# 400 W AC servo motor

**Who and why**
- We sell drives and servo motors to builders of packaging and handling machines. They want a 400 W motor that bolts onto the common 60 mm flange.
- A contract maker builds it: 200,000 a year. It is a middle-priced product. Nobody on the line should set the commutation angle by hand.

**Performance**
- 400 W: 1.27 N m continuous at 3,000 rpm, 3.82 N m peak, 5,000 rpm at most
- Rotor inertia at most 0.35 kg cm²
- 17-bit position in a turn; the drive can commutate from power-up
- No holding brake

**Must fit**
- Flange 60 mm square, pilot 50 h7 × 3, four 5.5 mm holes on a 70 mm circle. Their M5 cap screws go in from the motor's side.
- Shaft 14 h6, 30 mm long from the mounting face, the last 24 mm free; 5 × 5 × 18 key, M4 thread 15 deep in the end
- Our 220 V class drive: 2.6 A continuous, 7.8 A peak. It gives the sensor 5 V and reads one serial pair.
- Two cable tails, 300 ± 50 mm, with four-way and nine-way plugs at 4.14 mm pitch

**Size and mass**
- At most 145 mm behind the mounting face
- Cable outlets on one side only, at most 15 mm high
- At most 1.8 kg

**Loads**
- On the shaft: 196 N across, 20 mm in front of the face, and 68 N along it, either way
- Bearings last 20,000 h at 3,000 rpm under both
- A 50 N pull on a cable must not reach its contacts

**Environment**
- Air up to 40 °C; body to IP65
- Gearbox oil reaches the shaft end. What wears there is replaced without loosening a bearing.

## Design

## What the brief fixes

The drive's current sets the least torque constant: 1.27 N m / 2.6 A = 0.49 N m/A. The flange sets the section, so torque has to come from length, and 145 mm must also hold two bearings and a position sensor. The side load works 29 mm in front of the front bearing's middle, and the bearings stand 89.5 mm apart. The front one carries 196 × 118.5 / 89.5 = 260 N, the rear one 64 N.

| Choice | Taken | Alternative | Why it loses |
|---|---|---|---|
| Winding | one coil on each of 12 teeth | four-pole distributed winding | its ends arch about 16 mm past the stack, not 5.3; the body grows to about 157 mm |
| Poles | 10, winding factor 0.933 | 8, factor 0.866 | the same turns give a hot peak of 4.02 × 0.866 / 0.933 = 3.73 N m, under 3.82 |
| Stator | 12 separate segments | one-piece ring | the slots open only 1.2 mm; a needle for 0.53 mm wire needs about 2 |
| Rotor | 28.6 mm across magnets 55 long | 34 mm, shorter | at equal torque inertia grows with diameter squared, to about 0.44 kg cm² |
| Housing | extrusion | die casting | four 3.4 mm bolt channels would need cores 90 mm long |
| Front bearing | 6202 | 6002 | its rating of about 5.6 kN gives some 12,000 h |

## Torque from a 55 mm stack

I estimate 0.31 mWb a pole with warm magnets. Four coils of 44 turns in series make 176 turns a phase: 3 × 5 × 176 × 0.933 × 0.00031 / √2 = 0.54 N m/A. A 4.6 mm tooth then runs at 0.31 mWb / (4.6 × 55 mm²) = 1.2 T, and so does the yoke, 2.3 mm deep at its seams.

The peak sets the length. A 50 mm stack would just reach 0.49 N m/A, but with magnets at 100 °C its peak would fall to an estimated 3.65 N m, 0.17 short. At 55 mm it is 3.65 × 55 / 50 = 4.02 N m, which leaves 5% for hotter magnets.

A mean turn is 135 mm long, so 24 m of 0.53 mm wire gives 1.86 Ω a phase. The rated torque takes 1.27 / 0.54 = 2.35 A, and copper loss is 3 × 2.35² × 1.86 = 31 W cold. I estimate the winding at up to 121 °C from the 34 W of a 50 mm stack, which errs on the hot side. At 5,000 rpm the motor generates about 162 V between lines, below the supply.

Polyester liners, moulded end insulators and epoxy part the copper from the frame. Two 0.25 mm films lie between neighbouring coils.

## Holding the stator when it is hot

The stator is 0.08 mm larger than its bore. Aluminium outgrows steel by 0.05 mm over 80 K, so the shrink fit can't be trusted alone. Retaining compound takes the peak torque: 3.82 N m / 27.5 mm = 139 N over the 6,400 mm² left between the grooves in the stator's back, or 0.022 MPa. A steel key through the housing's wall guides one segment in and backs up the bond.

## A light rotor

Ten magnets sit on a ten-sided core under a 0.2 mm glass wrap, which runs 0.5 mm from the stator. At 5,000 rpm each 7.3 g magnet pulls outward with 26 N. The wrap alone would carry that at about 4 MPa. Inertia is 0.12 kg cm² for the magnets, 0.13 for the core and the shaft inside it, and about 0.07 for wrap, plates, bearing rings, disc and the rest of the shaft.

## One bearing locates, one slides

The front bearing takes thrust both ways, between a shoulder and a screwed retainer outside, and a collar and a circlip inside. The rear 6000 slides in its shield, so the shaft can grow. A wave washer preloads both with 90 N.

An outward pull adds to the preload: 158 N. The front bearing's equivalent load is 0.56 × 260 + 1.8 × 158 = 430 N, and with a rating of about 7.8 kN it lasts some 33,000 h; it keeps 20,000 h up to a preload of 130 N. The rear one carries 0.56 × 64 + 1.8 × 90 = 198 N and, rated at about 4.6 kN, lasts some 70,000 h. Both have C3 clearance, because the tight inner rings and the warm rotor use up normal clearance.

## Reading the angle

A glass disc with 1,024 lines, interpolated 128 times, gives 2¹⁷ steps. At 5,000 rpm the lines pass at 85 kHz; the receiver handles 400. Three commutation tracks start the motor. The final test is to measure the remaining angle and store it; the chips for this and for interpolation aren't in the model yet.

The sensor's body is a horseshoe. A closed ring would hide the gap between disc and mask and the hub's set screw. Through the open side, a gauge sets 0.3 mm and a key tightens the screw.

## Oil, water and the mounting face

The lip seal sits in its own holder with three front screws. Take out these and the key, and the holder comes off; the bearing stays clamped. The tie bolts enter from the rear, in blind holes that stop 1 mm short of the mounting face, so none opens a path for oil. O-rings of 1 mm cord are squeezed to 0.8, and the outlet gaskets from 2 to 1.6.

The body's corners are recessed for the M5 heads, with 0.25 mm to spare.

## Cables

Phases plug into a socket on the potted stator, rated 8 A against 7.8 A peak. Earth has its own screw on bare metal, and more slack than the phases, so it comes taut last. A hexagonal ring crimped on each jacket sits between two walls of the outlet block and takes pull and twist.

## Materials and processes

At 200,000 a year, dies and moulds pay.

| Pieces | Material | Process, and what it asks |
|---|---|---|
| Housing | 6063-T6 | extruded, bored; one section throughout |
| Shields, seal holder, encoder cover | A380 | die cast, turned; draft, stock on the fits |
| Shaft | C45 | turned, ground; reliefs at shoulders |
| Stator and rotor sheets | M400-50A, 0.5 mm | stamped; dimples lock the stacks |
| Rotor end plates | brass C260 | stamped |
| Retainer | S355 | stamped; half-sheared pegs |
| Tie bolts, stator key | 23MnB4, C10C | cold headed |
| Coil pins | brass C260 | cold formed from wire |
| Slot liners | PET film | formed hot; the flap stays open for winding |
| Tooth insulators, outlet blocks | PBT-GF30 V0 | moulded; draft, no undercuts |
| Encoder body | PPS-GF40 | moulded |
| Disc hub | 6061-T6 | turned; bore and disc seat in one chucking |
| Gaskets | NBR | compression moulded |
| Two boards | FR4 | etched, drilled |

Bought: bearings, lip seal, O-rings, magnets, code disc, lamp, receiver, connectors, cables, screws.

## Assembly and service

1. Wind the segments, close and weld the ring, solder on its board and pot it.
2. Fit key and dowels in the housing, heat it and drop the stator in.
3. Build the rotor with both bearings, front shield and seal holder.
4. Fit the rear shield. Pass the rotor in from the front; its 26 mm rear bearing clears the 27 mm resin bore. Tighten the tie bolts.
5. Connect phases and earth and close the power block.
6. Slide on the disc, bring the sensor in from the side and set the gap.
7. Close the cover, plug in the signal cable, close its block and test.

The sensor head comes off as one piece once the cover is removed.

## Check against the brief

| Target | Verdict |
|---|---|
| 1.27 N m at 3,000 rpm, 40 °C air | not met as drawn: the winding is estimated at up to 121 °C, and the phase socket over it is rated for 115; the torque, 0.54 × 2.6 = 1.40, is to be tested |
| 3.82 N m peak | to be tested; estimated 3.65 × 55 / 50 = 4.02 at 100 °C |
| 5,000 rpm | met without load, at 162 of 220 V, and on magnet retention; the torque left there is to be tested |
| Inertia 0.35 kg cm² | met, about 0.32 |
| 17 bits over one serial pair | not met as drawn: the sensor's board lacks its interpolator, memory and serial chips |
| Commutation from power-up, no hand setting | not met as drawn; it needs the same chips |
| No holding brake | met, none fitted |
| Flange, shaft and plug interfaces | met; the seal holder's 29 mm boss stands 1.7 mm beyond the pilot, and the buyer must still be asked whether the machines' bores clear it |
| Length 145 mm | met, 135.7 |
| Outlets 15 mm | met, 13 |
| Mass 1.8 kg | met, 1.7 |
| 20,000 h under load | met for both bearings by calculation; grease life to be tested |
| Shaft under 196 N | met: 196 N × 23.5 mm puts 16 MPa on the circlip groove; four times that at the notch is still far below the 250 or so that C45 endures |
| Cable tails 300 ± 50 mm | met, about 330 and 310 from outlet to plug |
| 50 N cable pull | to be tested |
| IP65, gearbox oil at the shaft end | to be tested |
| Seal change | met for the seal; its track on the shaft, drawn as plain C45, wears too and must be induction hardened to at least 45 HRC |
| Middle price | not costed; pieces and line time at 200,000 a year are still to be added up |

The first three of these weak spots need a change; the last waits for the buyer's answer:
- **Sensor chips.** They must be of the 125 °C grade, since they warm themselves above the 105 °C estimated there, and laid out on the board with a 3.3 V regulator for the receiver. Only then can resolution and start-up be tested, and the heat run needs them in place too. Still to be worked out are their circuit, the current it draws and how far its heat lifts the socket beside it, which has nothing left above 105 °C.
- **Heat at the sensor.** Its socket is estimated at 95 to 105 °C and rated for 105. The liners' polyester is a 130 °C material. The phase socket, rated for 115 °C, stands on the resin over a winding at up to 121 °C. A heat run has to confirm all three. The phase socket and plug carry supply voltage, so they must give way to leads rated well above 121 °C, soldered to the stator's board and crimped to the cable's cores in the power block; the room for the crimps there must still be checked.
- **Disc gap.** With tolerances the preload may fall to about 60 N, less than the 68 N thrust. The front bearing's play can then take 0.19 of the 0.3 mm. The washer must be changed for one that keeps between 68 and 130 N over all tolerances.
- **No temperature sensor.** The drive has to estimate winding heat from current. The buyer hasn't yet said whether it does; if not, the winding needs a thermistor.

Open points in the model that follows:
- It still has the bare sensor board, the 115 °C phase socket, the 90 N wave washer and a seal track that isn't hardened.
- All four hold up its release.

design.py (build123d, millimetres) builds the pieces and their assembly, and ends with product, the parts list, where each made piece names the folder of its shop programs. Its other words: bodies: what moves as one, the first standing still; joins: how the copies of a body hold; joints: a tree, each at 0 in the pose drawn; flexible: thin and springy; cables: drawn only; order: each copy with the way it comes from, and how far; show: about six seconds of the product at work; set: formed after fitting; yearly: how many are made in a year; spec: the ratings, loads, sizes and flows of such a product; drives: what moves each axis; tools: tool points with their payload; tolerances: datums, sizes and fits that matter, by piece. Part 1 of 3:

FILE: design.py
"""400 W AC servo motor, 60 mm flange: 12 slots, 10 poles, optical encoder, oil seal, no brake.

The motor's own frame has z along the shaft, from the mounting face to the rear, and +x toward the cable outlets.
"""

import math
from functools import cache

from build123d import *


# ---- Standard faces: 60 mm servo flange, pilot 50 h7, shaft 14 h6, key to DIN 6885
SQUARE, FLANGE_T, FLANGE_R = 60, 7.5, 4
MOUNT_CIRCLE, MOUNT_D = 70, 5.5
PILOT_D, PILOT_H = 50, 3
SHAFT_D, SHAFT_OUT, SHAFT_USABLE = 14, 30, 24
KEY_W, KEY_L, KEYWAY_L, KEYWAY_DEPTH = 5, 18, 20, 3
TIP_THREAD, TIP_DEPTH, TIP_SINK_D = 4, 15, 5.6

# ---- Body
BODY_L, HOUSING_Z, REAR_Z, COVER_Z = 135.7, 8.5, 98.5, 103
HOUSING_L, REAR_T, COVER_L = REAR_Z - HOUSING_Z, COVER_Z - REAR_Z, BODY_L - COVER_Z
ARM, ARM_R, WALL_R, ROOT_R = 40.5, 2.5, 30.5, 1  # the corner recesses clear M5 socket heads
LUG_SIDE, LUG_OUT = 17, 26.8
BODY_SCREWS = [(LUG_SIDE, LUG_OUT), (-LUG_OUT, LUG_SIDE), (-LUG_SIDE, -LUG_OUT), (LUG_OUT, -LUG_SIDE)]
COVER_SCREWS = [(x, -y) for x, y in BODY_SCREWS]
TIE_L, TIE_THREAD_L, TIE_WIRE_D, COVER_SCREW_L = 99.5, 12, 2.7, 30
DOWEL_AT, DOWEL_D, DOWEL_L, DOWEL_OUT, DOWEL_GRIP, DOWEL_PLAY = (12.5, 27.4), 2, 6, 2.5, 0.02, 0.1  # ISO 2338; one clocks each shield
CAP_HEAD_D, CAP_HEAD_H, CAP_KEY = 5.5, 3, 2.5  # ISO 4762 M3
SUNK_HEAD_D = 6.72  # ISO 10642 M3
NOTCH_R, FRONT_NOTCH, REAR_NOTCH = 3.3, 4.7, 6
COVER_DRAFT, COVER_END, COVER_EDGE_R = 1.2, 2.5, 0.8
LABEL_L, LABEL_W, LABEL_T, LABEL_R = 56, 30, 0.2, 2

# ---- Fits, threads and casting
PITCH = {2.5: 0.45, 3: 0.5, 4: 0.7}
TAP_DRILL = {2.5: 2.05, 3: 2.5, 4: 3.3}
CLEAR = {2.5: 2.9, 3: 3.4}
LEAD, BREAK = 0.5, 0.3  # lead-in chamfers, broken edges
SLIP, SHRINK, BEARING_GRIP = 0.03, 0.08, 0.01  # on the diameter
WASHER_D, WASHER_BORE = 6, 3.2
STOCK, BORE_STOCK, CAST_R, CORNER_R, DRAFT, CORE_DRAFT, MOULD_DRAFT = 0.5, 0.3, 1, 0.6, 1.7, 2.5, 1
SHUT_OFF_DRAFT = 4  # on the sides of openings where core and cavity shut on each other

# ---- Spigots and their O-rings
BORE_D, RAW_BORE_D, COVER_BORE_D, SPIGOT_L = 55, 54, 54, 4
CORD, GROOVE_W, GROOVE_DEPTH, GROOVE_AT = 1, 1.3, 0.8, 1.2

# ---- Front shield, seal holder and oil seal
RECESS_D, RECESS_Z, HOLDER_T, BOSS_D, BOSS_H = 48, 1.5, 3, 29, 6.2
SEAL_D, SEAL_W, SEAL_SEAT, SEAL_LIP_D = 25, 4, 2, 23
SEAL_TRACK_D = 14.95  # 15 h11 to DIN 3760: the front bearing slides over it to its seat without scoring it
HUB_SCREW_R, HOLDER_SINK_D, HOLDER_SCREW_SEAT, HOLDER_SCREW_L = 21, 6.6, 1.5, 6
FRONT_POCKET_R, FRONT_POCKET_W, FRONT_POCKET_Z, FRONT_POCKET_ARC = 22.5, 4.5, 4, (14, 46)
BODY_TAP_DEPTH, BODY_DRILL_DEPTH, MOUNT_CORE_D = 6.7, 7.5, 4.9  # 5.45 of full thread for 5 of bolt
HUB_TAP_DEPTH, HUB_DRILL_DEPTH, SHOULDER_BORE = 7.2, 8.5, 30  # all six threads in the hub are blind

# ---- Bearings (bore, outside, width, inner ring's outside)
FRONT_BEARING, FRONT_BEARING_Z = (15, 35, 11, 21.4), 3.5  # 6202, locating
REAR_BEARING, REAR_BEARING_Z = (10, 26, 8, 15.1), REAR_Z - SPIGOT_L  # 6000, floating; it passes through the stator
RETAINER_Z = FRONT_BEARING_Z + FRONT_BEARING[2]
RETAINER_BORE, RETAINER_D, RETAINER_T, RETAINER_EAR_R, RETAINER_BLEND = 30, 41, 2.5, 5.5, 3
RETAINER_TURN, RETAINER_SCREW_L, RETAINER_PEG_D, RETAINER_PEG_H, RETAINER_PEG_PLAY = 60, 8, 3, 1.2, 0.2
FRONT_HUB_Z = RETAINER_Z - 0.15  # the outer ring stands proud, so that the retainer clamps even the narrowest ring to its shoulder
CLIP_GROOVE_D, CLIP_GROOVE_W, CLIP_T = 14.3, 1.1, 1  # DIN 471 for a shaft of 15
WAVE_D, WAVE_BORE, WAVE_T, WAVE_ROOM, WAVE_SQUEEZE = 25.5, 20.5, 0.4, 1.5, 0.2  # it preloads both bearings; the front one takes the shaft's thrust either way

# ---- Rear shield
REAR_POCKET_R, REAR_POCKET_W, REAR_POCKET_Z, REAR_POCKET_ARC = 20.3, 8.2, 6, (20, 70)
DECK_Z, DECK_BORE = REAR_T + SPIGOT_L, 20
ENCODER_TAP_DEPTH, ENCODER_DRILL_DEPTH = 7.2, 8.7

# ---- Stator
SLOTS, STACK_Z, STACK_L, STATOR_BORE = 12, 24, 55, 30  # a stack of 50 would miss the peak torque when hot
LAMINATION_STEEL, SHEET = "electrical steel M400-50A", 0.5
LAYERS = round(STACK_L / SHEET)
TOOTH_W, YOKE_X, NECK_X, SHOE_W, SLOT_R = 4.6, 24.2, 16.5, 6.6, 0.5
RIB_AT, RIB_R, SEAM_W, SEAM_DEPTH = 26.2, 0.5, 0.8, 0.2  # the weld of each seam lies in a relief
DIMPLE_L, DIMPLE_W, DIMPLE_H, DIMPLE_GRIP, DIMPLE_ROOM_D = 1.6, 0.8, 0.25, 0.01, 2  # lanced bridges lock each sheet into the next
STATOR_DIMPLES = [(18, 0), (22.6, 0)]
BACK_GROOVE_W, BACK_GROOVE_X = 3.1, 26.6  # the winder holds a segment by it, and one takes the stator's key
STATOR_KEY_Z, STATOR_KEY_D, STATOR_KEY_L, STATOR_KEY_HEAD_D, STATOR_KEY_HEAD_H, STATOR_KEY_GRIP = 77, 3, 3.2, 4.2, 0.9, 0.05
LINER_T, LINER_OVER, LINER_LIP, FLAP_END, FLAP_GAP = 0.25, 1.5, 1.6, 16.4, 0.02
SADDLE_H, SADDLE_R, INNER_WALL_H, OUTER_WALL_H, OUTER_WALL_W = 2.1, 0.6, 4.3, 4.9, 12.4
INSULATOR_IN, INSULATOR_OUT, POST_W, POST_H = 15.2, 26.7, 3.4, 6
WIRE_D, TURNS = 0.53, 44  # four coils in series give 1.86 ohm a phase, and 0.54 N m/A with warm magnets
COIL_STEPS, COIL_END_X = [(16.7, 1.6), (19, 2.25), (21.2, 2.8), (22.6, 3.2)], 23.7  # from x, build
PIN_D, PIN_L, PIN_POINT, PIN_X, PIN_Y, PIN_DEPTH, PIN_GRIP = 1, 5.8, 0.2, 25.2, 3.2, 3, 0.01
RING_D, RING_BORE, RING_T, RING_Z = 53.8, 28.4, 1.2, STACK_Z + STACK_L + POST_H
PIN_HOLE_D = 1.2
POTTING_COVER, POTTING_D, POTTING_BORE = 0.8, 54.8, 27  # 0.8 of resin lies over the coils, and 1.1 between the pads and the housing

# ---- Phase socket and plug: Molex Nano-Fit, five ways with every second left empty; x runs from the tails to the mouth
PHASE_AT, PHASE_PITCH, PHASE_STAND = (16, 0), 2.5, 2  # it is bedded on the resin, so far above the board
PHASE_BACK, PHASE_MOUTH, PHASE_W, PHASE_H, PHASE_TAIL_D, PHASE_TAIL_L, PHASE_PEG_X, PHASE_PEG_D = 1.92, 10.38, 13.44, 3.5, 1, 3.5, 7.18, 1.6
PHASE_TOWER, PHASE_TOWER_L, PHASE_PLUG_L, PHASE_PLUG_W, PHASE_LATCH_W, PHASE_RAMP = 2, 6.5, 7, 13.1, 2.6, 0.7

# ---- Rotor
POLES, CORE_BORE, CORE_FLAT, CORE_RIB_D, CORE_DIMPLE_R = 10, 16, 11.5, 25.2, 10.6
MAGNET_W, MAGNET_D, WRAP_T, BOND = 6.6, 28.6, 0.2, 0.03
END_PLATE_D, END_PLATE_T = 28.4, 1.5
COLLAR_D, NECK_D, STUB_D, STUB_Z, SHAFT_END_Z = 19, 14, 6, 104.5, 116
RELIEF_W, RELIEF_DEPTH, STUB_PLAY = 1.1, 0.25, 0.02
FLAT_DEPTH, FLAT_L, FLAT_RUN_OUT = 0.5, 6.5, 2  # a quarter turn from the keyway

# ---- Encoder
ENCODER_Z, ENCODER_D, ENCODER_H, ENCODER_WALL = REAR_Z + DECK_Z, 45, 13.3, 1.6
ENCODER_SCREW_R, ENCODER_BOSS_D, ENCODER_SCREW_L, ENCODER_HOLE = 19, 6, 20, 15.8
MOUTH_ANGLE, BOARD_T = 46, 1.6  # the head is a horseshoe, and goes on over hub and disc from the side
ENCODER_SCREWS = [(0, ENCODER_SCREW_R), (0, -ENCODER_SCREW_R)]
PEG_D, PEG_H, PEG_POST_D, PEG_PLAY = 2, 1.5, 2.6, 0.1
BOARD_PEGS = [(-14, 14), (-14, -14)]
TRACK_R, LAMP_Z, LAMP_LEAD_R, LAMP_SEAT_D, LAMP_HOLDER_D = 11.5, 3, 18, 5.9, 8.2  # the seat takes the largest TO-46 flange, 5.84
LAMP_D, LAMP_H, LAMP_FLANGE_D, LAMP_FLANGE_T, LAMP_TAB, LAMP_PITCH = 4.7, 4.5, 5.5, 0.6, 1, 2.54  # TO-46
RECEIVER_W, RECEIVER_T, MASK_W, MASK_T, MASK_GAP = 6, 1.8, 5, 0.7, 0.3  # the gap takes the front bearing's axial play
DISC_D, DISC_BORE, DISC_T, ETCH = 28, 12, 1, 0.1
DISC_Z = ENCODER_Z + ENCODER_H - RECEIVER_T - MASK_T - MASK_GAP - DISC_T
STRIPE_R, STRIPE_L, INDEX_L, INDEX_W, SECTOR_R, SECTOR_W, SECTOR_PITCH = 12.6, 1.2, 0.6, 0.3, 10.9, 0.3, 0.5
HUB_D, HUB_FLANGE_D, HUB_SEAT, HUB_FLANGE_T, HUB_L, HUB_SCREW_Z, HUB_SCREW_L = 13, 17, 8.5, 1.2, 9.9, 3.5, 4
HUB_Z = DISC_Z - HUB_SEAT
SOCKET_X, SOCKET_L, SOCKET_W, SOCKET_H, SOCKET_PITCH = 21.2, 4.2, 7, 2.9, 1  # to the JST SH pattern, five ways; it faces the cover's window

# ---- Cable outlets: x along the motor, y up as it lies, z off its face
BLOCK_W, BLOCK_DRAFT, BLOCK_WALL, BLOCK_R, BLOCK_EDGE_R = 24, 4, 2.2, 1.5, 0.6
BLOCK_SEAT, BLOCK_NOTCH_R, BLOCK_SCREW_L = 9, 3.3, 12
POWER_Z, POWER_L, POWER_H, POWER_SCREWS = 83.3, 26, 12.5, [(2, 8), (2, -8)]
SIGNAL_Z, SIGNAL_L, SIGNAL_H, SIGNAL_SCREWS = 125.8, 17.5, 13, [(-4.7, 8), (4.7, -8)]
CABLE_D, CABLE_H, SIGNAL_CABLE_X = 6, 5.5, -2.8
GASKET_T, GASKET_ROOM, GASKET_LIP, GASKET_WEB, BLOCK_BOSS_R = 2, 1.6, 0.8, 1.4, 2.8
GLAND_W, GLAND_L, GLAND_SQUEEZE, GLAND_RIBS_W = 8, 4, 0.3, 11.4
ANCHOR_AF, ANCHOR_BORE, ANCHOR_L, ANCHOR_WALL, ANCHOR_PLAY, ANCHOR_FOOT = 7.4, 5.4, 3, 1.2, 0.25, 5.3  # a ring crimped on each jacket lies between two walls
ANCHOR_AT = GLAND_L + ANCHOR_WALL + ANCHOR_PLAY
LEAD_SLOT_AT, LEAD_SLOT_L, LEAD_SLOT_W, LEAD_SLOT_R = (7.5, 0), 14.6, 6.2, 1.5
WINDOW_AT, WINDOW_L, WINDOW_W = (-2.5, 0), 11, 7.5
EARTH_AT, EARTH_TURN, EARTH_SCREW_L, EARTH_WASHER_T = (-3.8, -6.6), 215, 5, 1  # off the middle, where the housing's wall is 3.3 thick
EARTH_ROOM_D = 6.9  # in the power block, round the earth screw's head and washers
BUSH_T, BUSH_L, BUSH_LIP, BUSH_LIP_T = 0.8, 3.5, 0.4, 1
LUG_T, LOCK_T, LUG_ANGLE, CORE_D, SIGNAL_CORE_D = 0.8, 0.7, 20, 1.6, 0.8
PLUG_PITCH, POWER_PLUG_W, SIGNAL_PLUG_W, PLUG_L, PLUG_GRIP, HOOD_W, HOOD_H, HOOD_L = 4.14, 9.8, 14, 22, 1, 19, 18, 20  # Mini-Universal MATE-N-LOK

STANDING, HANGING = (Align.CENTER, Align.CENTER, Align.MIN), (Align.CENTER, Align.CENTER, Align.MAX)


def tan(degrees):
    return math.tan(math.radians(degrees))


def half_section(*points):
    """A polygon of (radius, z) points, to be revolved about z."""
    with BuildSketch(Plane.XZ) as sketch:
        Polygon(*points, align=None)
    return sketch.sketch


def o_ring_groove(bore, z):
    root = bore / 2 - GROOVE_DEPTH
    return half_section((root, z), (bore, z), (bore, z + GROOVE_W), (root, z + GROOVE_W))


def tapped_hole(size, tap_depth, drill_depth, pointed=True):
    """A blind thread that runs from z = 0 toward -z."""
    core = TAP_DRILL[size] / 2
    point = core / tan(59) if pointed else 0
    with BuildPart() as hole:
        revolve(half_section((0, 0), (size / 2, 0), (size / 2, -tap_depth), (core, -tap_depth), (core, -drill_depth), (0, -drill_depth - point)), Axis.Z)
    return hole.part


@cache
def body_section():
    """The outline that shields, housing and cover share: four flats, eight screw lugs, four corner recesses."""
    with BuildSketch() as section:
        Circle(WALL_R)
        Rectangle(PILOT_D, PILOT_D, mode=Mode.INTERSECT)
        RectangleRounded(SQUARE, ARM, ARM_R)
        RectangleRounded(ARM, SQUARE, ARM_R)
        fillet([v for v in section.vertices() if abs(math.hypot(v.X, v.Y) - WALL_R) < 0.01 and min(abs(v.X), abs(v.Y)) > LUG_SIDE], ROOT_R)
    return section.sketch


def root_ring(part, z, within=SQUARE):
    """The largest whole circle at that height and within that radius: the root of a spigot, or the corner of a recess."""
    rings = part.edges().filter_by(GeomType.CIRCLE).filter_by(lambda edge: edge.is_closed and abs(edge.arc_center.Z - z) < 0.01 and edge.radius < within)
    return rings.sort_by(SortBy.RADIUS)[-1]


def arc_pocket(radius, width, start, end, z):
    with BuildSketch(Plane.XY.offset(z)) as pocket:
        with BuildLine(mode=Mode.PRIVATE) as middle:
            CenterArc((0, 0), radius, start, end - start)
        SlotArc(middle.wire(), width)
    return pocket.sketch


# ---------------------------------------------------------------- front shield

SPIGOT_R, COVER_SPIGOT_R = (BORE_D - SLIP) / 2, (COVER_BORE_D - SLIP) / 2
FRONT_GROOVE_Z = HOUSING_Z + GROOVE_AT
FRONT_NOSE = [(PILOT_D / 2 - BREAK, -PILOT_H), (PILOT_D / 2, BREAK - PILOT_H), (PILOT_D / 2, 0)]
FRONT_SPIGOT = [(SPIGOT_R - LEAD, FRONT_HUB_Z), (SPIGOT_R, FRONT_HUB_Z - LEAD), (SPIGOT_R, HOUSING_Z)]
FRONT_SEAT = [(FRONT_BEARING[1] / 2 + LEAD, FRONT_HUB_Z), (FRONT_BEARING[1] / 2, FRONT_HUB_Z - LEAD), (FRONT_BEARING[1] / 2, FRONT_BEARING_Z), (SHOULDER_BORE / 2, FRONT_BEARING_Z),
              (SHOULDER_BORE / 2, RECESS_Z)]
FRONT_RECESS = [(RECESS_D / 2 + BREAK, -PILOT_H), (RECESS_D / 2, BREAK - PILOT_H), (RECESS_D / 2, RECESS_Z), (SHOULDER_BORE / 2, RECESS_Z)]
BODY_THREAD = tapped_hole(3, BODY_TAP_DEPTH, BODY_DRILL_DEPTH, pointed=False)
HUB_THREAD = tapped_hole(3, HUB_TAP_DEPTH, HUB_DRILL_DEPTH)
HOLDER_SCREWS, RETAINER_SCREWS = ([tuple(place.position)[:2] for place in PolarLocations(HUB_SCREW_R, 3, turn)] for turn in (0, RETAINER_TURN))
RETAINER_PEGS = HOLDER_SCREWS  # on the far end of the same three bosses
RETAINER_PEG_DEPTH, DOWEL_DEPTH = RETAINER_PEG_H + LEAD, DOWEL_OUT + LEAD


@cache
def cast_front_shield():
    """The die casting, with its stock; the die parts at the back of the flange."""
    nose, floor, shoulder, back = -PILOT_H - STOCK, RECESS_Z - STOCK, FRONT_BEARING_Z + STOCK, FRONT_HUB_Z + STOCK
    seat, lip, recess = FRONT_BEARING[1] / 2 - BORE_STOCK, SHOULDER_BORE / 2 - BORE_STOCK, RECESS_D / 2 - BORE_STOCK
    with BuildPart() as casting:
        with BuildSketch(Plane.XY.offset(FLANGE_T)):
            RectangleRounded(SQUARE, SQUARE, FLANGE_R)
        extrude(amount=-FLANGE_T - STOCK, taper=DRAFT)
        with BuildSketch(Plane.XY.offset(FLANGE_T)):
            add(body_section())
        extrude(amount=HOUSING_Z - FLANGE_T + STOCK, taper=2 * DRAFT)
        # pilot ring in front, spigot behind; the holder's recess and the bearing's seat are cored
        revolve(half_section((0, nose), (PILOT_D / 2 + BORE_STOCK, nose), (PILOT_D / 2 + 2 * BORE_STOCK, 0), (BORE_D / 2 + 2 * BORE_STOCK, HOUSING_Z),
                             (BORE_D / 2 + BORE_STOCK, back), (0, back)), Axis.Z)
        revolve(half_section((0, nose), (recess, nose), (recess - BORE_STOCK, floor), (lip - BORE_STOCK, floor), (lip, shoulder),
                             (seat - (back - shoulder) * tan(CORE_DRAFT), shoulder), (seat, back), (0, back)), Axis.Z, mode=Mode.SUBTRACT)
        fillet([root_ring(casting, z) for z in (-STOCK, floor, shoulder, HOUSING_Z + STOCK)], CORNER_R)
        # six pockets leave six screw bosses between hub and spigot
        for turn in range(0, 360, RETAINER_TURN):
            pocket = arc_pocket(FRONT_POCKET_R, FRONT_POCKET_W, turn + FRONT_POCKET_ARC[0], turn + FRONT_POCKET_ARC[1], back)
            extrude(pocket, amount=back - FRONT_POCKET_Z, dir=(0, 0, -1), taper=CORE_DRAFT + 0.5, mode=Mode.SUBTRACT)
        fillet(casting.edges().filter_by_position(Axis.Z, FRONT_POCKET_Z - 0.01, FRONT_POCKET_Z + 0.01).filter_by(GeomType.CIRCLE), CAST_R)
        with BuildSketch(Plane.XY.offset(FLANGE_T)):
            with PolarLocations(MOUNT_CIRCLE / 2, 4, 45):
                Circle(MOUNT_CORE_D / 2)
        extrude(amount=-FLANGE_T - STOCK, taper=CORE_DRAFT + 0.5, mode=Mode.SUBTRACT)
    return casting.part


def make_front_shield():
    with BuildPart() as shield:
        add(cast_front_shield())
        revolve(half_section((0, -PILOT_H), *FRONT_NOSE, (SQUARE, 0), (SQUARE, -PILOT_H - 1), (0, -PILOT_H - 1)), Axis.Z, mode=Mode.SUBTRACT)
        revolve(half_section((0, FRONT_HUB_Z), *FRONT_SPIGOT, (SQUARE, HOUSING_Z), (SQUARE, FRONT_HUB_Z + 1), (0, FRONT_HUB_Z + 1)), Axis.Z, mode=Mode.SUBTRACT)
        revolve(half_section((0, FRONT_HUB_Z), *FRONT_SEAT, *FRONT_RECESS[-2::-1], (0, -PILOT_H)), Axis.Z, mode=Mode.SUBTRACT)
        revolve(o_ring_groove(BORE_D, FRONT_GROOVE_Z), Axis.Z, mode=Mode.SUBTRACT)
        with PolarLocations(MOUNT_CIRCLE / 2, 4, 45):
            Hole(MOUNT_D / 2)
            Cone(MOUNT_D / 2 + BREAK, MOUNT_D / 2, BREAK, align=STANDING, mode=Mode.SUBTRACT)
        # the seal holder is screwed on from the front, the retainer from behind
        with Locations(*[Location((x, y, RECESS_Z), (180, 0, 0)) for x, y in HOLDER_SCREWS], *[(x, y, FRONT_HUB_Z) for x, y in RETAINER_SCREWS]):
            add(HUB_THREAD, mode=Mode.SUBTRACT)
        with Locations(*[(x, y, FRONT_HUB_Z) for x, y in RETAINER_PEGS]):
            Cylinder((RETAINER_PEG_D + RETAINER_PEG_PLAY) / 2, RETAINER_PEG_DEPTH, align=HANGING, mode=Mode.SUBTRACT)
        with Locations(*[(x, y, HOUSING_Z) for x, y in BODY_SCREWS]):
            add(BODY_THREAD, mode=Mode.SUBTRACT)
        with Locations((*DOWEL_AT, HOUSING_Z)):
            Cylinder((DOWEL_D + DOWEL_PLAY) / 2, DOWEL_DEPTH, align=HANGING, mode=Mode.SUBTRACT)
    return shield.part


# The seal holder carries the oil seal, which takes 3 of the shaft's 27 free length and comes off without loosening the bearing. Its back lies on z = 0.
HOLDER_R = (RECESS_D - SLIP) / 2
HOLDER_RIM = [(HOLDER_R - BREAK, 0), (HOLDER_R, BREAK), (HOLDER_R, HOLDER_T)]
HOLDER_LIP = [(SEAL_LIP_D / 2 + BREAK, 0), (SEAL_LIP_D / 2, BREAK), (SEAL_LIP_D / 2, SEAL_SEAT)]
HOLDER_SEAT = [(SEAL_D / 2 + BREAK, BOSS_H), (SEAL_D / 2, BOSS_H - BREAK), (SEAL_D / 2, SEAL_SEAT), (SEAL_LIP_D / 2, SEAL_SEAT)]


@cache
def cast_seal_holder():
    """The die casting, with its stock; the die parts at its back."""
    rim, lip, seal = RECESS_D / 2 + BORE_STOCK, SEAL_LIP_D / 2 - BORE_STOCK, SEAL_D / 2 - BORE_STOCK
    with BuildPart() as casting:
        revolve(half_section((lip - BORE_STOCK, -STOCK), (rim + BORE_STOCK, -STOCK), (rim, HOLDER_T), (BOSS_D / 2, HOLDER_T), (BOSS_D / 2 - 0.2, BOSS_H), (seal, BOSS_H),
                             (seal - BORE_STOCK, SEAL_SEAT + BORE_STOCK), (lip, SEAL_SEAT + BORE_STOCK)), Axis.Z)
        fillet(casting.edges().filter_by(GeomType.CIRCLE).filter_by_position(Axis.Z, HOLDER_T, HOLDER_T).sort_by(SortBy.RADIUS)[0], 0.8)
        with BuildSketch(Plane.XY.offset(HOLDER_T)):
            with PolarLocations(HUB_SCREW_R + HOLDER_SINK_D / 2, 3):
                SlotCenterToCenter(HOLDER_SINK_D, HOLDER_SINK_D)
        extrude(amount=HOLDER_SCREW_SEAT - HOLDER_T, taper=3 * CORE_DRAFT, mode=Mode.SUBTRACT)
        with BuildSketch(Plane.XY.offset(HOLDER_SCREW_SEAT)):
            with Locations(*HOLDER_SCREWS):
                Circle(CLEAR[3] / 2 + 0.15)
        extrude(amount=-HOLDER_SCREW_SEAT - STOCK, taper=2 * CORE_DRAFT, mode=Mode.SUBTRACT)
    return casting.part


def make_seal_holder():
    with BuildPart() as holder:
        add(cast_seal_holder())
        revolve(half_section((0, 0), *HOLDER_RIM, (RECESS_D, HOLDER_T), (RECESS_D, -1), (0, -1)), Axis.Z, mode=Mode.SUBTRACT)
        revolve(half_section((0, 0), *HOLDER_LIP, *HOLDER_SEAT[-2::-1], (0, BOSS_H)), Axis.Z, mode=Mode.SUBTRACT)
    return holder.part


# ---------------------------------------------------------------- housing

STATOR_SHOULDER, FRONT_ROOM = STACK_Z - HOUSING_Z, RETAINER_Z + LEAD - HOUSING_Z
HOUSING_FRONT_SEAT = [(BORE_D / 2 + LEAD, 0), (BORE_D / 2, LEAD), (BORE_D / 2, FRONT_ROOM), (RAW_BORE_D / 2, FRONT_ROOM)]
HOUSING_STATOR_SEAT = [(BORE_D / 2 + LEAD, HOUSING_L), (BORE_D / 2, HOUSING_L - LEAD), (BORE_D / 2, STATOR_SHOULDER), (RAW_BORE_D / 2, STATOR_SHOULDER)]
HOUSING_SLOT, *HOUSING_TAPS = [(POWER_Z + along - HOUSING_Z, side) for along, side in (LEAD_SLOT_AT, *POWER_SCREWS, EARTH_AT)]
HOUSING_KEY_HOLE, DOWEL_SEAT_L = (STATOR_KEY_Z - HOUSING_Z, 0), DOWEL_L - DOWEL_OUT


@cache
def housing_profile():
    with BuildSketch() as profile:
        add(body_section())
        Circle(RAW_BORE_D / 2, mode=Mode.SUBTRACT)
        with Locations(*BODY_SCREWS, *COVER_SCREWS):
            Circle(CLEAR[3] / 2, mode=Mode.SUBTRACT)
    return profile.sketch


def outlet_face(z):
    return Plane((SQUARE / 2, 0, z), x_dir=(0, 0, 1), z_dir=(1, 0, 0))


def make_housing():
    with BuildPart() as housing:
        extrude(housing_profile(), amount=HOUSING_L)
        revolve(half_section((0, 0), *HOUSING_FRONT_SEAT, *HOUSING_STATOR_SEAT[::-1], (0, HOUSING_L)), Axis.Z, mode=Mode.SUBTRACT)
        # under the power block: window for the phase plug, threads of the block and of the earth screw, hole for the stator's key
        with BuildSketch(outlet_face(0)):
            with Locations(HOUSING_SLOT):
                RectangleRounded(LEAD_SLOT_W, LEAD_SLOT_L, LEAD_SLOT_R)
            with Locations(*HOUSING_TAPS):
                Circle(3 / 2)
            with Locations(HOUSING_KEY_HOLE):
                Circle((STATOR_KEY_D - STATOR_KEY_GRIP) / 2)
        extrude(amount=-SQUARE / 4, mode=Mode.SUBTRACT)
        with Locations(Location((*DOWEL_AT, 0), (180, 0, 0)), (*DOWEL_AT, HOUSING_L)):
            Cylinder((DOWEL_D - DOWEL_GRIP) / 2, DOWEL_SEAT_L, align=HANGING, mode=Mode.SUBTRACT)
            Cone(0, DOWEL_D / 2 + BREAK, DOWEL_D / 2 + BREAK, align=HANGING, mode=Mode.SUBTRACT)
    return housing.part


def make_stator_key():
    """A knurled stud, driven into the housing up to its head. Its end guides the stator in by one segment's groove, and backs the bond up against the torque."""
    with BuildPart() as key:
        Cylinder(STATOR_KEY_HEAD_D / 2, STATOR_KEY_HEAD_H, align=STANDING)
        Cylinder(STATOR_KEY_D / 2, STATOR_KEY_L, align=HANGING)
        chamfer([key.edges().sort_by(Axis.Z)[k] for k in (0, -1)], PIN_POINT)
    return key.part


def make_dowel():
    with BuildPart() as dowel:
        Cylinder(DOWEL_D / 2, DOWEL_L, align=STANDING)
        chamfer(dowel.edges().filter_by(GeomType.CIRCLE), PIN_POINT)
    return dowel.part


def make_rating_label():
    with BuildPart() as label:
        with BuildSketch():
            RectangleRounded(LABEL_L, LABEL_W, LABEL_R)
        extrude(amount=LABEL_T)
    return label.part


# ---------------------------------------------------------------- rear shield

REAR_GROOVE_Z, COVER_GROOVE_Z = -GROOVE_AT - GROOVE_W, REAR_T + GROOVE_AT
WAVE_FLOOR = REAR_BEARING[2] + WAVE_ROOM - SPIGOT_L
REAR_SPIGOT = [(SPIGOT_R - LEAD, -SPIGOT_L), (SPIGOT_R, LEAD - SPIGOT_L), (SPIGOT_R, 0)]
COVER_SPIGOT = [(COVER_SPIGOT_R - LEAD, DECK_Z), (COVER_SPIGOT_R, DECK_Z - LEAD), (COVER_SPIGOT_R, REAR_T)]
REAR_SEAT_R = (REAR_BEARING[1] + BEARING_GRIP) / 2  # H6: the outer ring slides
REAR_SEAT = [(REAR_SEAT_R + LEAD, -SPIGOT_L), (REAR_SEAT_R, LEAD - SPIGOT_L), (REAR_SEAT_R, WAVE_FLOOR), (DECK_BORE / 2, WAVE_FLOOR), (DECK_BORE / 2, DECK_Z)]
DECK_MOUTH = [(DECK_BORE / 2 + BREAK, DECK_Z), (DECK_BORE / 2, DECK_Z - BREAK)]
ENCODER_THREAD = tapped_hole(2.5, ENCODER_TAP_DEPTH, ENCODER_DRILL_DEPTH)
PEG_HOLE_DEPTH = PEG_H + 1


@cache
def cast_rear_shield():
    """The die casting, with its stock; the die parts at the front of the plate."""
    front, back = -SPIGOT_L - STOCK, DECK_Z + STOCK
    seat, bore = REAR_BEARING[1] / 2 - BORE_STOCK, DECK_BORE / 2 - BORE_STOCK
    with BuildPart() as casting:
        with BuildSketch(Plane.XY.offset(-STOCK)):
            add(body_section())
        extrude(amount=REAR_T + 2 * STOCK, taper=DRAFT)
        revolve(half_section((0, front), (BORE_D / 2 + BORE_STOCK, front), (BORE_D / 2 + 2 * BORE_STOCK, 0), (COVER_BORE_D / 2 + 2 * BORE_STOCK, REAR_T),
                             (COVER_BORE_D / 2 + BORE_STOCK, back), (0, back)), Axis.Z)
        revolve(half_section((0, front), (seat, front), (seat - (WAVE_FLOOR - front) * tan(CORE_DRAFT), WAVE_FLOOR - STOCK), (bore, WAVE_FLOOR - STOCK),
                             (bore - BORE_STOCK, back), (0, back)), Axis.Z, mode=Mode.SUBTRACT)
        fillet([root_ring(casting, -STOCK), root_ring(casting, WAVE_FLOOR - STOCK, within=seat), root_ring(casting, REAR_T + STOCK)], CORNER_R)
        # four pockets leave four ribs between hub and spigot
        for turn in range(0, 360, 90):
            pocket = arc_pocket(REAR_POCKET_R, REAR_POCKET_W, turn + REAR_POCKET_ARC[0], turn + REAR_POCKET_ARC[1], front)
            extrude(pocket, amount=REAR_POCKET_Z - front, dir=(0, 0, 1), taper=CORE_DRAFT + 0.5, mode=Mode.SUBTRACT)
        fillet([edge for edge in casting.edges().filter_by_position(Axis.Z, REAR_POCKET_Z - 0.01, REAR_POCKET_Z + 0.01) if edge.position_at(0.5).length > REAR_POCKET_R - 3], CAST_R)
    return casting.part


def make_rear_shield():
    with BuildPart() as shield:
        add(cast_rear_shield())
        revolve(half_section((0, -SPIGOT_L), *REAR_SPIGOT, (SQUARE, 0), (SQUARE, -SPIGOT_L - 1), (0, -SPIGOT_L - 1)), Axis.Z, mode=Mode.SUBTRACT)
        revolve(half_section((0, DECK_Z), *COVER_SPIGOT, (SQUARE, REAR_T), (SQUARE, DECK_Z + 1), (0, DECK_Z + 1)), Axis.Z, mode=Mode.SUBTRACT)
        revolve(half_section((0, -SPIGOT_L), *REAR_SEAT[:-1], *DECK_MOUTH[::-1], (0, DECK_Z)), Axis.Z, mode=Mode.SUBTRACT)
        revolve(o_ring_groove(BORE_D, REAR_GROOVE_Z), Axis.Z, mode=Mode.SUBTRACT)
        revolve(o_ring_groove(COVER_BORE_D, COVER_GROOVE_Z), Axis.Z, mode=Mode.SUBTRACT)
        with Locations(*BODY_SCREWS):
            Hole(CLEAR[3] / 2)
        with Locations(*COVER_SCREWS):
            Hole(3 / 2)
        with Locations(DOWEL_AT):
            Hole((DOWEL_D + DOWEL_PLAY) / 2)
        with Locations(*[(x, y, DECK_Z) for x, y in ENCODER_SCREWS]):
            add(ENCODER_THREAD, mode=Mode.SUBTRACT)
        with Locations((-ENCODER_SCREW_R, 0, DECK_Z)):  # clocks the encoder body
            Cylinder((PEG_D + PEG_PLAY) / 2, PEG_HOLE_DEPTH, align=HANGING, mode=Mode.SUBTRACT)
    return shield.part


# ---------------------------------------------------------------- encoder cover

SPIGOT_ROOM = SPIGOT_L + LEAD
COVER_SEAT = [(COVER_BORE_D / 2 + BREAK, 0), (COVER_BORE_D / 2, BREAK), (COVER_BORE_D / 2, SPIGOT_ROOM), (COVER_BORE_D / 2 - 1, SPIGOT_ROOM + 1)]
SIGNAL_FACE = Plane((SQUARE / 2 - (SIGNAL_Z - COVER_Z + STOCK) * tan(COVER_DRAFT), 0, SIGNAL_Z - COVER_Z), x_dir=(-tan(COVER_DRAFT), 0, 1), z_dir=(1, 0, tan(COVER_DRAFT)))


def lug_notches(screws, z):
    """Room for the screw heads: each notch takes the corner off one lug."""
    size = 4 * NOTCH_R
    with BuildSketch(Plane.XY.offset(z)) as notches:
        with Locations(*[(x + math.copysign(NOTCH_R, x), y + math.copysign(NOTCH_R, y)) for x, y in screws]):
            RectangleRounded(size, size, NOTCH_R)
    return notches.sketch


@cache
def front_notches():
    """The four notches at the mouth, over the tie bolts' heads. They run on beyond the wall, as the die's parting does."""
    with BuildPart() as notches:
        extrude(lug_notches(BODY_SCREWS, -STOCK), amount=FRONT_NOTCH + STOCK, dir=(0, 0, 1), taper=SHUT_OFF_DRAFT)
    return notches.part


@cache
def cast_encoder_cover():
    """The die casting, with its stock; the die parts at the mouth, and steps up round the notches there."""
    notches = front_notches()
    with BuildPart() as casting:
        with BuildSketch(Plane.XY.offset(-STOCK)):
            add(body_section())
        extrude(amount=COVER_L + STOCK, taper=COVER_DRAFT)
        fillet(casting.edges().group_by(Axis.Z)[-1], COVER_EDGE_R)
        with BuildSketch(Plane.XY.offset(-STOCK)):
            Circle(COVER_BORE_D / 2 - BORE_STOCK)
        extrude(amount=COVER_L + STOCK - COVER_END, taper=DRAFT, mode=Mode.SUBTRACT)
        floor = casting.faces().filter_by(Plane.XY).sort_by(Axis.Z)[-2]
        fillet(floor.edges(), 1.5)
        add(notches, mode=Mode.SUBTRACT)
        extrude(lug_notches(COVER_SCREWS, COVER_L), amount=REAR_NOTCH, dir=(0, 0, -1), taper=CORE_DRAFT, mode=Mode.SUBTRACT)
    return casting.part


def make_encoder_cover():
    with BuildPart() as cover:
        add(cast_encoder_cover())
        split(bisect_by=Plane.XY)
        revolve(half_section((0, 0), *COVER_SEAT, (0, COVER_SEAT[-1][1])), Axis.Z, mode=Mode.SUBTRACT)
        with Locations(*COVER_SCREWS):
            Hole(CLEAR[3] / 2)
        # window through which the lead plug goes into the encoder's socket, and threads of the block
        with BuildSketch(SIGNAL_FACE):
            with Locations(WINDOW_AT):
                SlotOverall(WINDOW_L, WINDOW_W, rotation=90)
            with Locations(*SIGNAL_SCREWS):
                Circle(3 / 2)
        extrude(amount=-SQUARE / 8, mode=Mode.SUBTRACT)
    return cover.part


# ---------------------------------------------------------------- rotor

FRONT_JOURNAL_D, REAR_JOURNAL_D = FRONT_BEARING[0] + BEARING_GRIP, REAR_BEARING[0] + BEARING_GRIP  # k6
CORE_SEAT_D, COLLAR_Z, CORE_END_Z = CORE_BORE + SHRINK, STACK_Z - END_PLATE_T, STACK_Z + STACK_L + END_PLATE_T + 0.5  # knurled
CLIP_GROOVE_Z = FRONT_BEARING_Z - CLIP_GROOVE_W
SHAFT_FRONT = [(SHAFT_D / 2 - LEAD, -SHAFT_OUT), (SHAFT_D / 2, LEAD - SHAFT_OUT), (SHAFT_D / 2, SHAFT_USABLE - SHAFT_OUT), (SEAL_TRACK_D / 2, SHAFT_USABLE - SHAFT_OUT + 1),
               (SEAL_TRACK_D / 2, CLIP_GROOVE_Z), (FRONT_JOURNAL_D / 2, FRONT_BEARING_Z),
               (FRONT_JOURNAL_D / 2, RETAINER_Z), (COLLAR_D / 2 - BREAK, RETAINER_Z), (COLLAR_D / 2, RETAINER_Z + BREAK), (COLLAR_D / 2, COLLAR_Z)]
STUB_R = (STUB_D - STUB_PLAY) / 2
SHAFT_REAR = [(STUB_R - BREAK, SHAFT_END_Z), (STUB_R, SHAFT_END_Z - BREAK), (STUB_R, STUB_Z), (REAR_JOURNAL_D / 2 - LEAD, STUB_Z), (REAR_JOURNAL_D / 2, STUB_Z - LEAD),
              (REAR_JOURNAL_D / 2, REAR_BEARING_Z), (NECK_D / 2 - BREAK, REAR_BEARING_Z), (NECK_D / 2, REAR_BEARING_Z - BREAK), (NECK_D / 2, CORE_END_Z + 2),
              (CORE_SEAT_D / 2, CORE_END_Z), (CORE_SEAT_D / 2, COLLAR_Z), (COLLAR_D / 2, COLLAR_Z)]
# root diameter, z of the front flank, width: the circlip's groove, then the reliefs at the shoulders
SHAFT_GROOVES = [(CLIP_GROOVE_D, CLIP_GROOVE_Z, CLIP_GROOVE_W), (FRONT_BEARING[0] - 2 * RELIEF_DEPTH, RETAINER_Z - RELIEF_W, RELIEF_W),
                 (REAR_BEARING[0] - 2 * RELIEF_DEPTH, REAR_BEARING_Z, RELIEF_W), (STUB_D - 2 * RELIEF_DEPTH, STUB_Z, RELIEF_W)]
KEYWAY_W = KEY_W - 0.03  # P9: the key is driven in
TIP_DRILL_DEPTH, STUB_SINK_D, FLAT_X = TIP_DEPTH + 3, 2.4, STUB_D / 2 - FLAT_DEPTH


def make_shaft():
    tip_thread, tip = tapped_hole(TIP_THREAD, TIP_DEPTH, TIP_DRILL_DEPTH), Location((0, 0, -SHAFT_OUT), (180, 0, 0))
    with BuildPart() as shaft:
        revolve(half_section((0, -SHAFT_OUT), *SHAFT_FRONT, *SHAFT_REAR[-2::-1], (0, SHAFT_END_Z)), Axis.Z)
        for root, z, width in SHAFT_GROOVES:
            revolve(half_section((root / 2, z), (COLLAR_D, z), (COLLAR_D, z + width), (root / 2, z + width)), Axis.Z, mode=Mode.SUBTRACT)
        with BuildSketch(Plane.XZ.offset(SHAFT_D / 2 - KEYWAY_DEPTH)):
            with Locations((0, -SHAFT_OUT)):
                SlotOverall(2 * KEYWAY_L, KEYWAY_W, rotation=90)
        extrude(amount=KEY_W, mode=Mode.SUBTRACT)
        with BuildSketch(Plane.XZ):  # flat for the hub's set screw
            with Locations((FLAT_X + FLAT_RUN_OUT, SHAFT_END_Z)):
                SlotCenterToCenter(2 * FLAT_L, 2 * FLAT_RUN_OUT, rotation=90)
        extrude(amount=STUB_D, both=True, mode=Mode.SUBTRACT)
        with Locations(tip):
            add(tip_thread, mode=Mode.SUBTRACT)
        # both ends have a 90 degree centre
        for end, sink in ((tip, TIP_SINK_D), (Location((0, 0, SHAFT_END_Z)), STUB_SINK_D)):
            with Locations(end):
                Cone(0, sink / 2, sink / 2, align=HANGING, mode=Mode.SUBTRACT)
    return shaft.part


def make_key():
    """Round at z = 0, square toward -z; it lies on y = 0."""
    with BuildPart() as key:
        with BuildSketch(Plane.XZ):
            with Locations((0, -KEY_W / 2)):
                Circle(KEY_W / 2)
                Rectangle(KEY_W, KEY_L - KEY_W / 2, align=(Align.CENTER, Align.MAX))
        extrude(amount=KEY_W)
        chamfer(key.faces().filter_by(Plane.XZ).edges(), 0.25)
    return key.part


@cache
def rotor_section():
    """Ten flats for the magnets, with a locating rib between each two."""
    with BuildSketch() as section:
        Circle(CORE_RIB_D / 2)
        with PolarLocations(CORE_FLAT, POLES):
            Rectangle(MAGNET_W, MAGNET_W + 2 * BOND, align=(Align.MIN, Align.CENTER), mode=Mode.SUBTRACT)
        Circle(CORE_BORE / 2, mode=Mode.SUBTRACT)
    return section.sketch


CORE_DIMPLES = [tuple(place.position)[:2] for place in PolarLocations(CORE_DIMPLE_R, POLES // 2, 180 / POLES)]


def dimple(width):
    with BuildPart() as ridge:
        with BuildSketch(Plane.XZ):
            Trapezoid(DIMPLE_L, DIMPLE_H, 45, align=(Align.CENTER, Align.MIN))
        extrude(amount=width / 2, both=True)
    return ridge.part


def make_lamination(section, dimples):
    """Each dimple is a radial ridge above and a pit below, which grip by their cut flanks: the die presses every blank into the one before, and the sheets leave it as stacks."""
    ridge, pit = dimple(DIMPLE_W), dimple(DIMPLE_W - DIMPLE_GRIP)
    with BuildPart() as lamination:
        extrude(section, amount=SHEET)
        with Locations(*[Location((x, y), math.degrees(math.atan2(y, x))) for x, y in dimples]):
            add(Pos(0, 0, SHEET) * ridge)
            add(pit, mode=Mode.SUBTRACT)
    return lamination.part


def make_rotor_lamination():
    return make_lamination(rotor_section(), CORE_DIMPLES)


def make_rotor_end_plate():
    """Closes the stack and the magnets in, with holes for the last sheet's dimples; the dimples that are drilled to balance each rotor are left off"""
    with BuildPart() as plate:
        Cylinder(END_PLATE_D / 2, END_PLATE_T, align=STANDING)
        Hole(CORE_BORE / 2)
        with Locations(*CORE_DIMPLES):
            Hole(DIMPLE_ROOM_D / 2)
    return plate.part


def make_magnet():
    with BuildPart() as magnet:
        with BuildSketch():
            with Locations((CORE_FLAT, 0)):
                Rectangle(MAGNET_W, MAGNET_W, align=(Align.MIN, Align.CENTER))
            Circle(MAGNET_D / 2, mode=Mode.INTERSECT)
        extrude(amount=STACK_L)
    return magnet.part


def make_magnet_wrap():
    with BuildPart() as wrap:
        with BuildSketch():
            Circle(MAGNET_D / 2 + WRAP_T)
            Circle(MAGNET_D / 2, mode=Mode.SUBTRACT)
        extrude(amount=STACK_L)
    return wrap.part


# ---------------------------------------------------------------- bearings and seals

def ball_track(bore, outside, width, play=0.0):
    """The ring of balls, which lies in the inner ring's raceway and keeps the two rings together."""
    with BuildPart() as track:
        with Locations((0, 0, width / 2)):
            Torus((bore + outside) / 4, 0.11 * (outside - bore) + play)
    return track.part


def make_inner_ring(bore, outside, width, shoulder):
    raceway = ball_track(bore, outside, width, 0.01)
    with BuildPart() as ring:
        Cylinder(shoulder / 2, width, align=STANDING)
        Hole(bore / 2)
        chamfer(ring.edges().filter_by(GeomType.CIRCLE).group_by(SortBy.RADIUS)[0], BREAK)
        add(raceway, mode=Mode.SUBTRACT)
    return ring.part


def make_outer_ring(bore, outside, width, shoulder):
    """With its balls and both shields as one solid."""
    balls = ball_track(bore, outside, width)
    inside, rim, out = shoulder / 2 + 0.05, (bore + outside - shoulder) / 2, outside / 2
    with BuildPart() as ring:
        revolve(half_section((inside, BREAK), (rim, BREAK), (rim, 0), (out - BREAK, 0), (out, BREAK), (out, width - BREAK), (out - BREAK, width),
                             (rim, width), (rim, width - BREAK), (inside, width - BREAK)), Axis.Z)
        add(balls)
    return ring.part


@cache
def retainer_outline():
    with BuildSketch() as outline:
        Circle(RETAINER_D / 2)
        with Locations(*RETAINER_SCREWS, *RETAINER_PEGS):
            Circle(RETAINER_EAR_R)
        fillet([v for v in outline.vertices() if math.hypot(v.X, v.Y) < HUB_SCREW_R], RETAINER_BLEND)
    return outline.sketch


def make_bearing_retainer():
    """Three half-sheared pegs centre and clock it on the shield; its screws lie flush, clear of the winding."""
    with BuildPart() as retainer:
        extrude(retainer_outline(), amount=RETAINER_T)
        Hole(RETAINER_BORE / 2)
        with Locations(*[(x, y, RETAINER_T) for x, y in RETAINER_SCREWS]):
            CounterSinkHole(CLEAR[3] / 2, SUNK_HEAD_D / 2, counter_sink_angle=90)
        with Locations(*RETAINER_PEGS):
            Cylinder(RETAINER_PEG_D / 2, RETAINER_PEG_H, align=HANGING)
        with Locations(*[(x, y, RETAINER_T) for x, y in RETAINER_PEGS]):
            Cylinder(RETAINER_PEG_D / 2, RETAINER_PEG_H, align=HANGING, mode=Mode.SUBTRACT)
    return retainer.part


def make_circlip():
    with BuildPart() as clip:
        with BuildSketch():
            with Locations((-0.5, 0)):
                Circle(CLIP_GROOVE_D / 2 + 1.7)
            with Locations((8.8, 2.4), (8.8, -2.4)):
                Circle(1.8)
                Circle(0.85, mode=Mode.SUBTRACT)
            Circle(CLIP_GROOVE_D / 2, mode=Mode.SUBTRACT)
            Rectangle(CLIP_GROOVE_D, 1.6, align=(Align.MIN, Align.CENTER), mode=Mode.SUBTRACT)
        extrude(amount=CLIP_T)
    return clip.part


def make_wave_washer():
    """Three waves, a little higher than their room, so that they press."""
    rise = WAVE_ROOM + WAVE_SQUEEZE - WAVE_T
    turns = [2 * math.pi * k / 36 for k in range(36)]
    rims = [Edge.make_spline([Vector(d / 2 * math.cos(a), d / 2 * math.sin(a), rise * (1 + math.cos(3 * a)) / 2) for a in turns], periodic=True) for d in (WAVE_BORE, WAVE_D)]
    with BuildPart() as washer:
        extrude(Face.make_surface_from_curves(*rims), amount=WAVE_T, dir=(0, 0, 1))
    return washer.part


def make_oil_seal():
    """Its closed face at z = 0; the open side and the main lip face the driven machine's oil."""
    out, shaft = SEAL_D / 2 + 0.1, FRONT_BEARING[0] / 2
    with BuildPart() as seal:
        revolve(half_section((shaft - 0.05, 0), (shaft + 1.3, 0), (shaft + 1.6, 0.4), (out - 2.2, 0.4), (out - 1.9, 0), (out - BREAK, 0), (out, BREAK), (out, SEAL_W - BREAK),
                             (out - BREAK, SEAL_W), (out - 1.3, SEAL_W), (out - 1.3, 1.6), (shaft + 1.7, 1.6), (shaft + 1.7, 3.6), (shaft + 0.5, 3.6), (shaft - 0.2, 2.8),
                             (shaft + 0.5, 1.2)), Axis.Z)
    return seal.part


def make_o_ring(bore):
    """It presses alike on the groove's root and on the bore."""
    with BuildPart() as ring:
        Torus((bore - GROOVE_DEPTH) / 2, CORD / 2)
    return ring.part

# ---------------------------------------------------------------- stator

HALF_PITCH, FLARE = 180 / SLOTS, (SHOE_W - TOOTH_W) / 2


@cache
def segment_section():
    """A T-shaped segment, its tooth along +x, with a rib on one side of the yoke, a groove on the other and a groove in its back."""
    back = (BORE_D + SHRINK) / 2
    with BuildSketch() as section:
        Polygon((0, 0), (SQUARE, -SQUARE * tan(HALF_PITCH)), (SQUARE, SQUARE * tan(HALF_PITCH)), align=None)
        Circle(back, mode=Mode.INTERSECT)
        Circle(STATOR_BORE / 2, mode=Mode.SUBTRACT)
        slot = [(0, SHOE_W / 2), (NECK_X - FLARE, SHOE_W / 2), (NECK_X, TOOTH_W / 2), (YOKE_X, TOOTH_W / 2), (YOKE_X, YOKE_X), (0, YOKE_X)]
        Polygon(*slot, align=None, mode=Mode.SUBTRACT)
        Polygon(*[(x, -y) for x, y in slot[::-1]], align=None, mode=Mode.SUBTRACT)
        fillet([v for v in section.vertices() if abs(abs(v.Y) - TOOTH_W / 2) < 0.01], SLOT_R)
        with PolarLocations(RIB_AT, 1, HALF_PITCH):
            Circle(RIB_R)
        with PolarLocations(RIB_AT, 1, -HALF_PITCH):
            Circle(RIB_R + 0.02, mode=Mode.SUBTRACT)
        with PolarLocations(back, 2, -HALF_PITCH, 4 * HALF_PITCH):
            Polygon((-SEAM_DEPTH, 0), (SEAM_DEPTH, -2 * SEAM_W), (SEAM_DEPTH, 2 * SEAM_W), align=None, mode=Mode.SUBTRACT)
        with Locations((BACK_GROOVE_X, 0)):
            RectangleRounded(BACK_GROOVE_W, BACK_GROOVE_W, SHEET / 2, align=(Align.MIN, Align.CENTER), mode=Mode.SUBTRACT)
    return section.sketch


def make_stator_lamination():
    return make_lamination(segment_section(), STATOR_DIMPLES)


LINER_L = STACK_L + 2 * LINER_OVER


def liner_line(depth):
    """The corners of the liner's section, that far from its back: lip, tooth, yoke, flap."""
    side, lip, skin = TOOTH_W / 2, LINER_LIP / math.sqrt(2), depth / math.sqrt(2)
    flap = Rot(0, 0, HALF_PITCH) * Pos(FLAP_END, -FLAP_GAP - depth)
    end, yoke = flap.position, YOKE_X - depth
    return [(NECK_X - lip + skin, side + lip + skin), (NECK_X + depth * tan(22.5), side + depth), (yoke, side + depth), (yoke, end.Y + (yoke - end.X) * tan(HALF_PITCH)), (end.X, end.Y)]


@cache
def make_slot_liner():
    """Creased film that lines shoe, tooth and the whole yoke. Its flap is held open for winding, then lies over the coil, so that two films part the phases.
    Its middle lies at z = 0, so that it serves either side."""
    back, face = liner_line(0), liner_line(LINER_T)
    with BuildPart() as liner:
        with BuildSketch():
            with BuildLine():
                FilletPolyline(*back, radius=SLOT_R)
                FilletPolyline(*face, radius=SLOT_R - LINER_T)
                Line(back[0], face[0])
                Line(back[-1], face[-1])
            make_face()
        extrude(amount=LINER_L / 2, both=True)
    return liner.part


@cache
def make_tooth_insulator():
    """Sits on the tooth's end between the liners, over the last sheet's dimples: a saddle for the coil, a wall at each side of it, two pin holes and a post for the board."""
    with BuildPart() as insulator:
        with BuildSketch(Plane.YZ.offset(NECK_X - 0.7)) as saddle:
            Trapezoid(TOOTH_W, SADDLE_H, 90 - MOULD_DRAFT, align=(Align.CENTER, Align.MIN))
            fillet(saddle.vertices().group_by(Axis.Y)[-1], SADDLE_R)
        extrude(amount=YOKE_X - NECK_X + 1.2)
        with BuildSketch():
            Polygon((INSULATOR_IN, -SHOE_W / 2), (NECK_X - FLARE, -SHOE_W / 2), (NECK_X, -TOOTH_W / 2), (NECK_X, TOOTH_W / 2), (NECK_X - FLARE, SHOE_W / 2), (INSULATOR_IN, SHOE_W / 2), align=None)
        extrude(amount=INNER_WALL_H, taper=MOULD_DRAFT)
        for width, height in ((OUTER_WALL_W, OUTER_WALL_H), (POST_W, POST_H)):
            with BuildSketch():
                with Locations((YOKE_X, 0)):
                    Rectangle(TOOTH_W, width, align=(Align.MIN, Align.CENTER))
                Circle(INSULATOR_OUT, mode=Mode.INTERSECT)
            extrude(amount=height, taper=MOULD_DRAFT)
        with Locations((PIN_X, PIN_Y, OUTER_WALL_H), (PIN_X, -PIN_Y, OUTER_WALL_H)):
            Hole((PIN_D - PIN_GRIP) / 2, PIN_DEPTH)
        with BuildSketch():  # cored from below
            with Locations(((YOKE_X + INSULATOR_OUT) / 2, 0)):
                SlotOverall(POST_W, 1, rotation=90)
        extrude(amount=PIN_DEPTH, taper=MOULD_DRAFT / 2, mode=Mode.SUBTRACT)
        with Locations(*STATOR_DIMPLES):
            Cylinder(DIMPLE_ROOM_D / 2, 2 * DIMPLE_H, align=STANDING, mode=Mode.SUBTRACT)
    return insulator.part


@cache
def make_coil():
    """The turns as one solid, in steps that fill the wedge of the slot, with both ends wrapped round their pins; its middle lies at z = 0."""
    width, length, corner = TOOTH_W + 2 * LINER_T, STACK_L + 2 * SADDLE_H, SADDLE_R
    tail_z = STACK_L / 2 + OUTER_WALL_H
    with BuildPart() as coil:
        for start, build in COIL_STEPS:
            with BuildSketch(Plane.YZ.offset(start)):
                RectangleRounded(width + 2 * build, length + 2 * build, corner + build)
                RectangleRounded(width, length, corner, mode=Mode.SUBTRACT)
            extrude(amount=COIL_END_X - start)
        with BuildSketch(Plane.XY.offset(tail_z)):
            with Locations((PIN_X, PIN_Y), (PIN_X, -PIN_Y)):
                Rectangle(PIN_X - COIL_STEPS[-1][0] - BREAK, WIRE_D, align=(Align.MAX, Align.CENTER))
                Circle(PIN_D / 2 + WIRE_D)
                Circle(PIN_D / 2, mode=Mode.SUBTRACT)
        extrude(amount=WIRE_D)
    return coil.part


@cache
def make_coil_pin():
    with BuildPart() as pin:
        Cylinder(PIN_D / 2, PIN_L, align=STANDING)
        chamfer(pin.edges().filter_by(GeomType.CIRCLE), PIN_POINT)
    return pin.part


TEETH = [Rot(0, 0, 2 * HALF_PITCH * k) for k in range(SLOTS)]
STACK_MIDDLE = Pos(0, 0, STACK_L / 2)
LINER_PLACES = [STACK_MIDDLE, STACK_MIDDLE * Rot(180, 0, 0)]
INSULATOR_PLACES = [Rot(180, 0, 0), Pos(0, 0, STACK_L)]
PIN_PLACES = [Pos(PIN_X, y, STACK_L + OUTER_WALL_H - PIN_DEPTH) for y in (-PIN_Y, PIN_Y)]
PIN_SPOTS = [tuple((tooth * place).position)[:2] for tooth in TEETH for place in PIN_PLACES]
PHASE_CELLS = [(0, k * PHASE_PITCH) for k in range(-2, 3)]
PHASE_WAYS = PHASE_CELLS[::2]  # W, U, V
PHASE_PEGS = [(PHASE_PEG_X, y) for _, y in PHASE_WAYS[::2]]
LEAD_SPOTS, PEG_SPOTS = ([(PHASE_AT[0] + x, PHASE_AT[1] + y) for x, y in spots] for spots in (PHASE_WAYS, PHASE_PEGS))
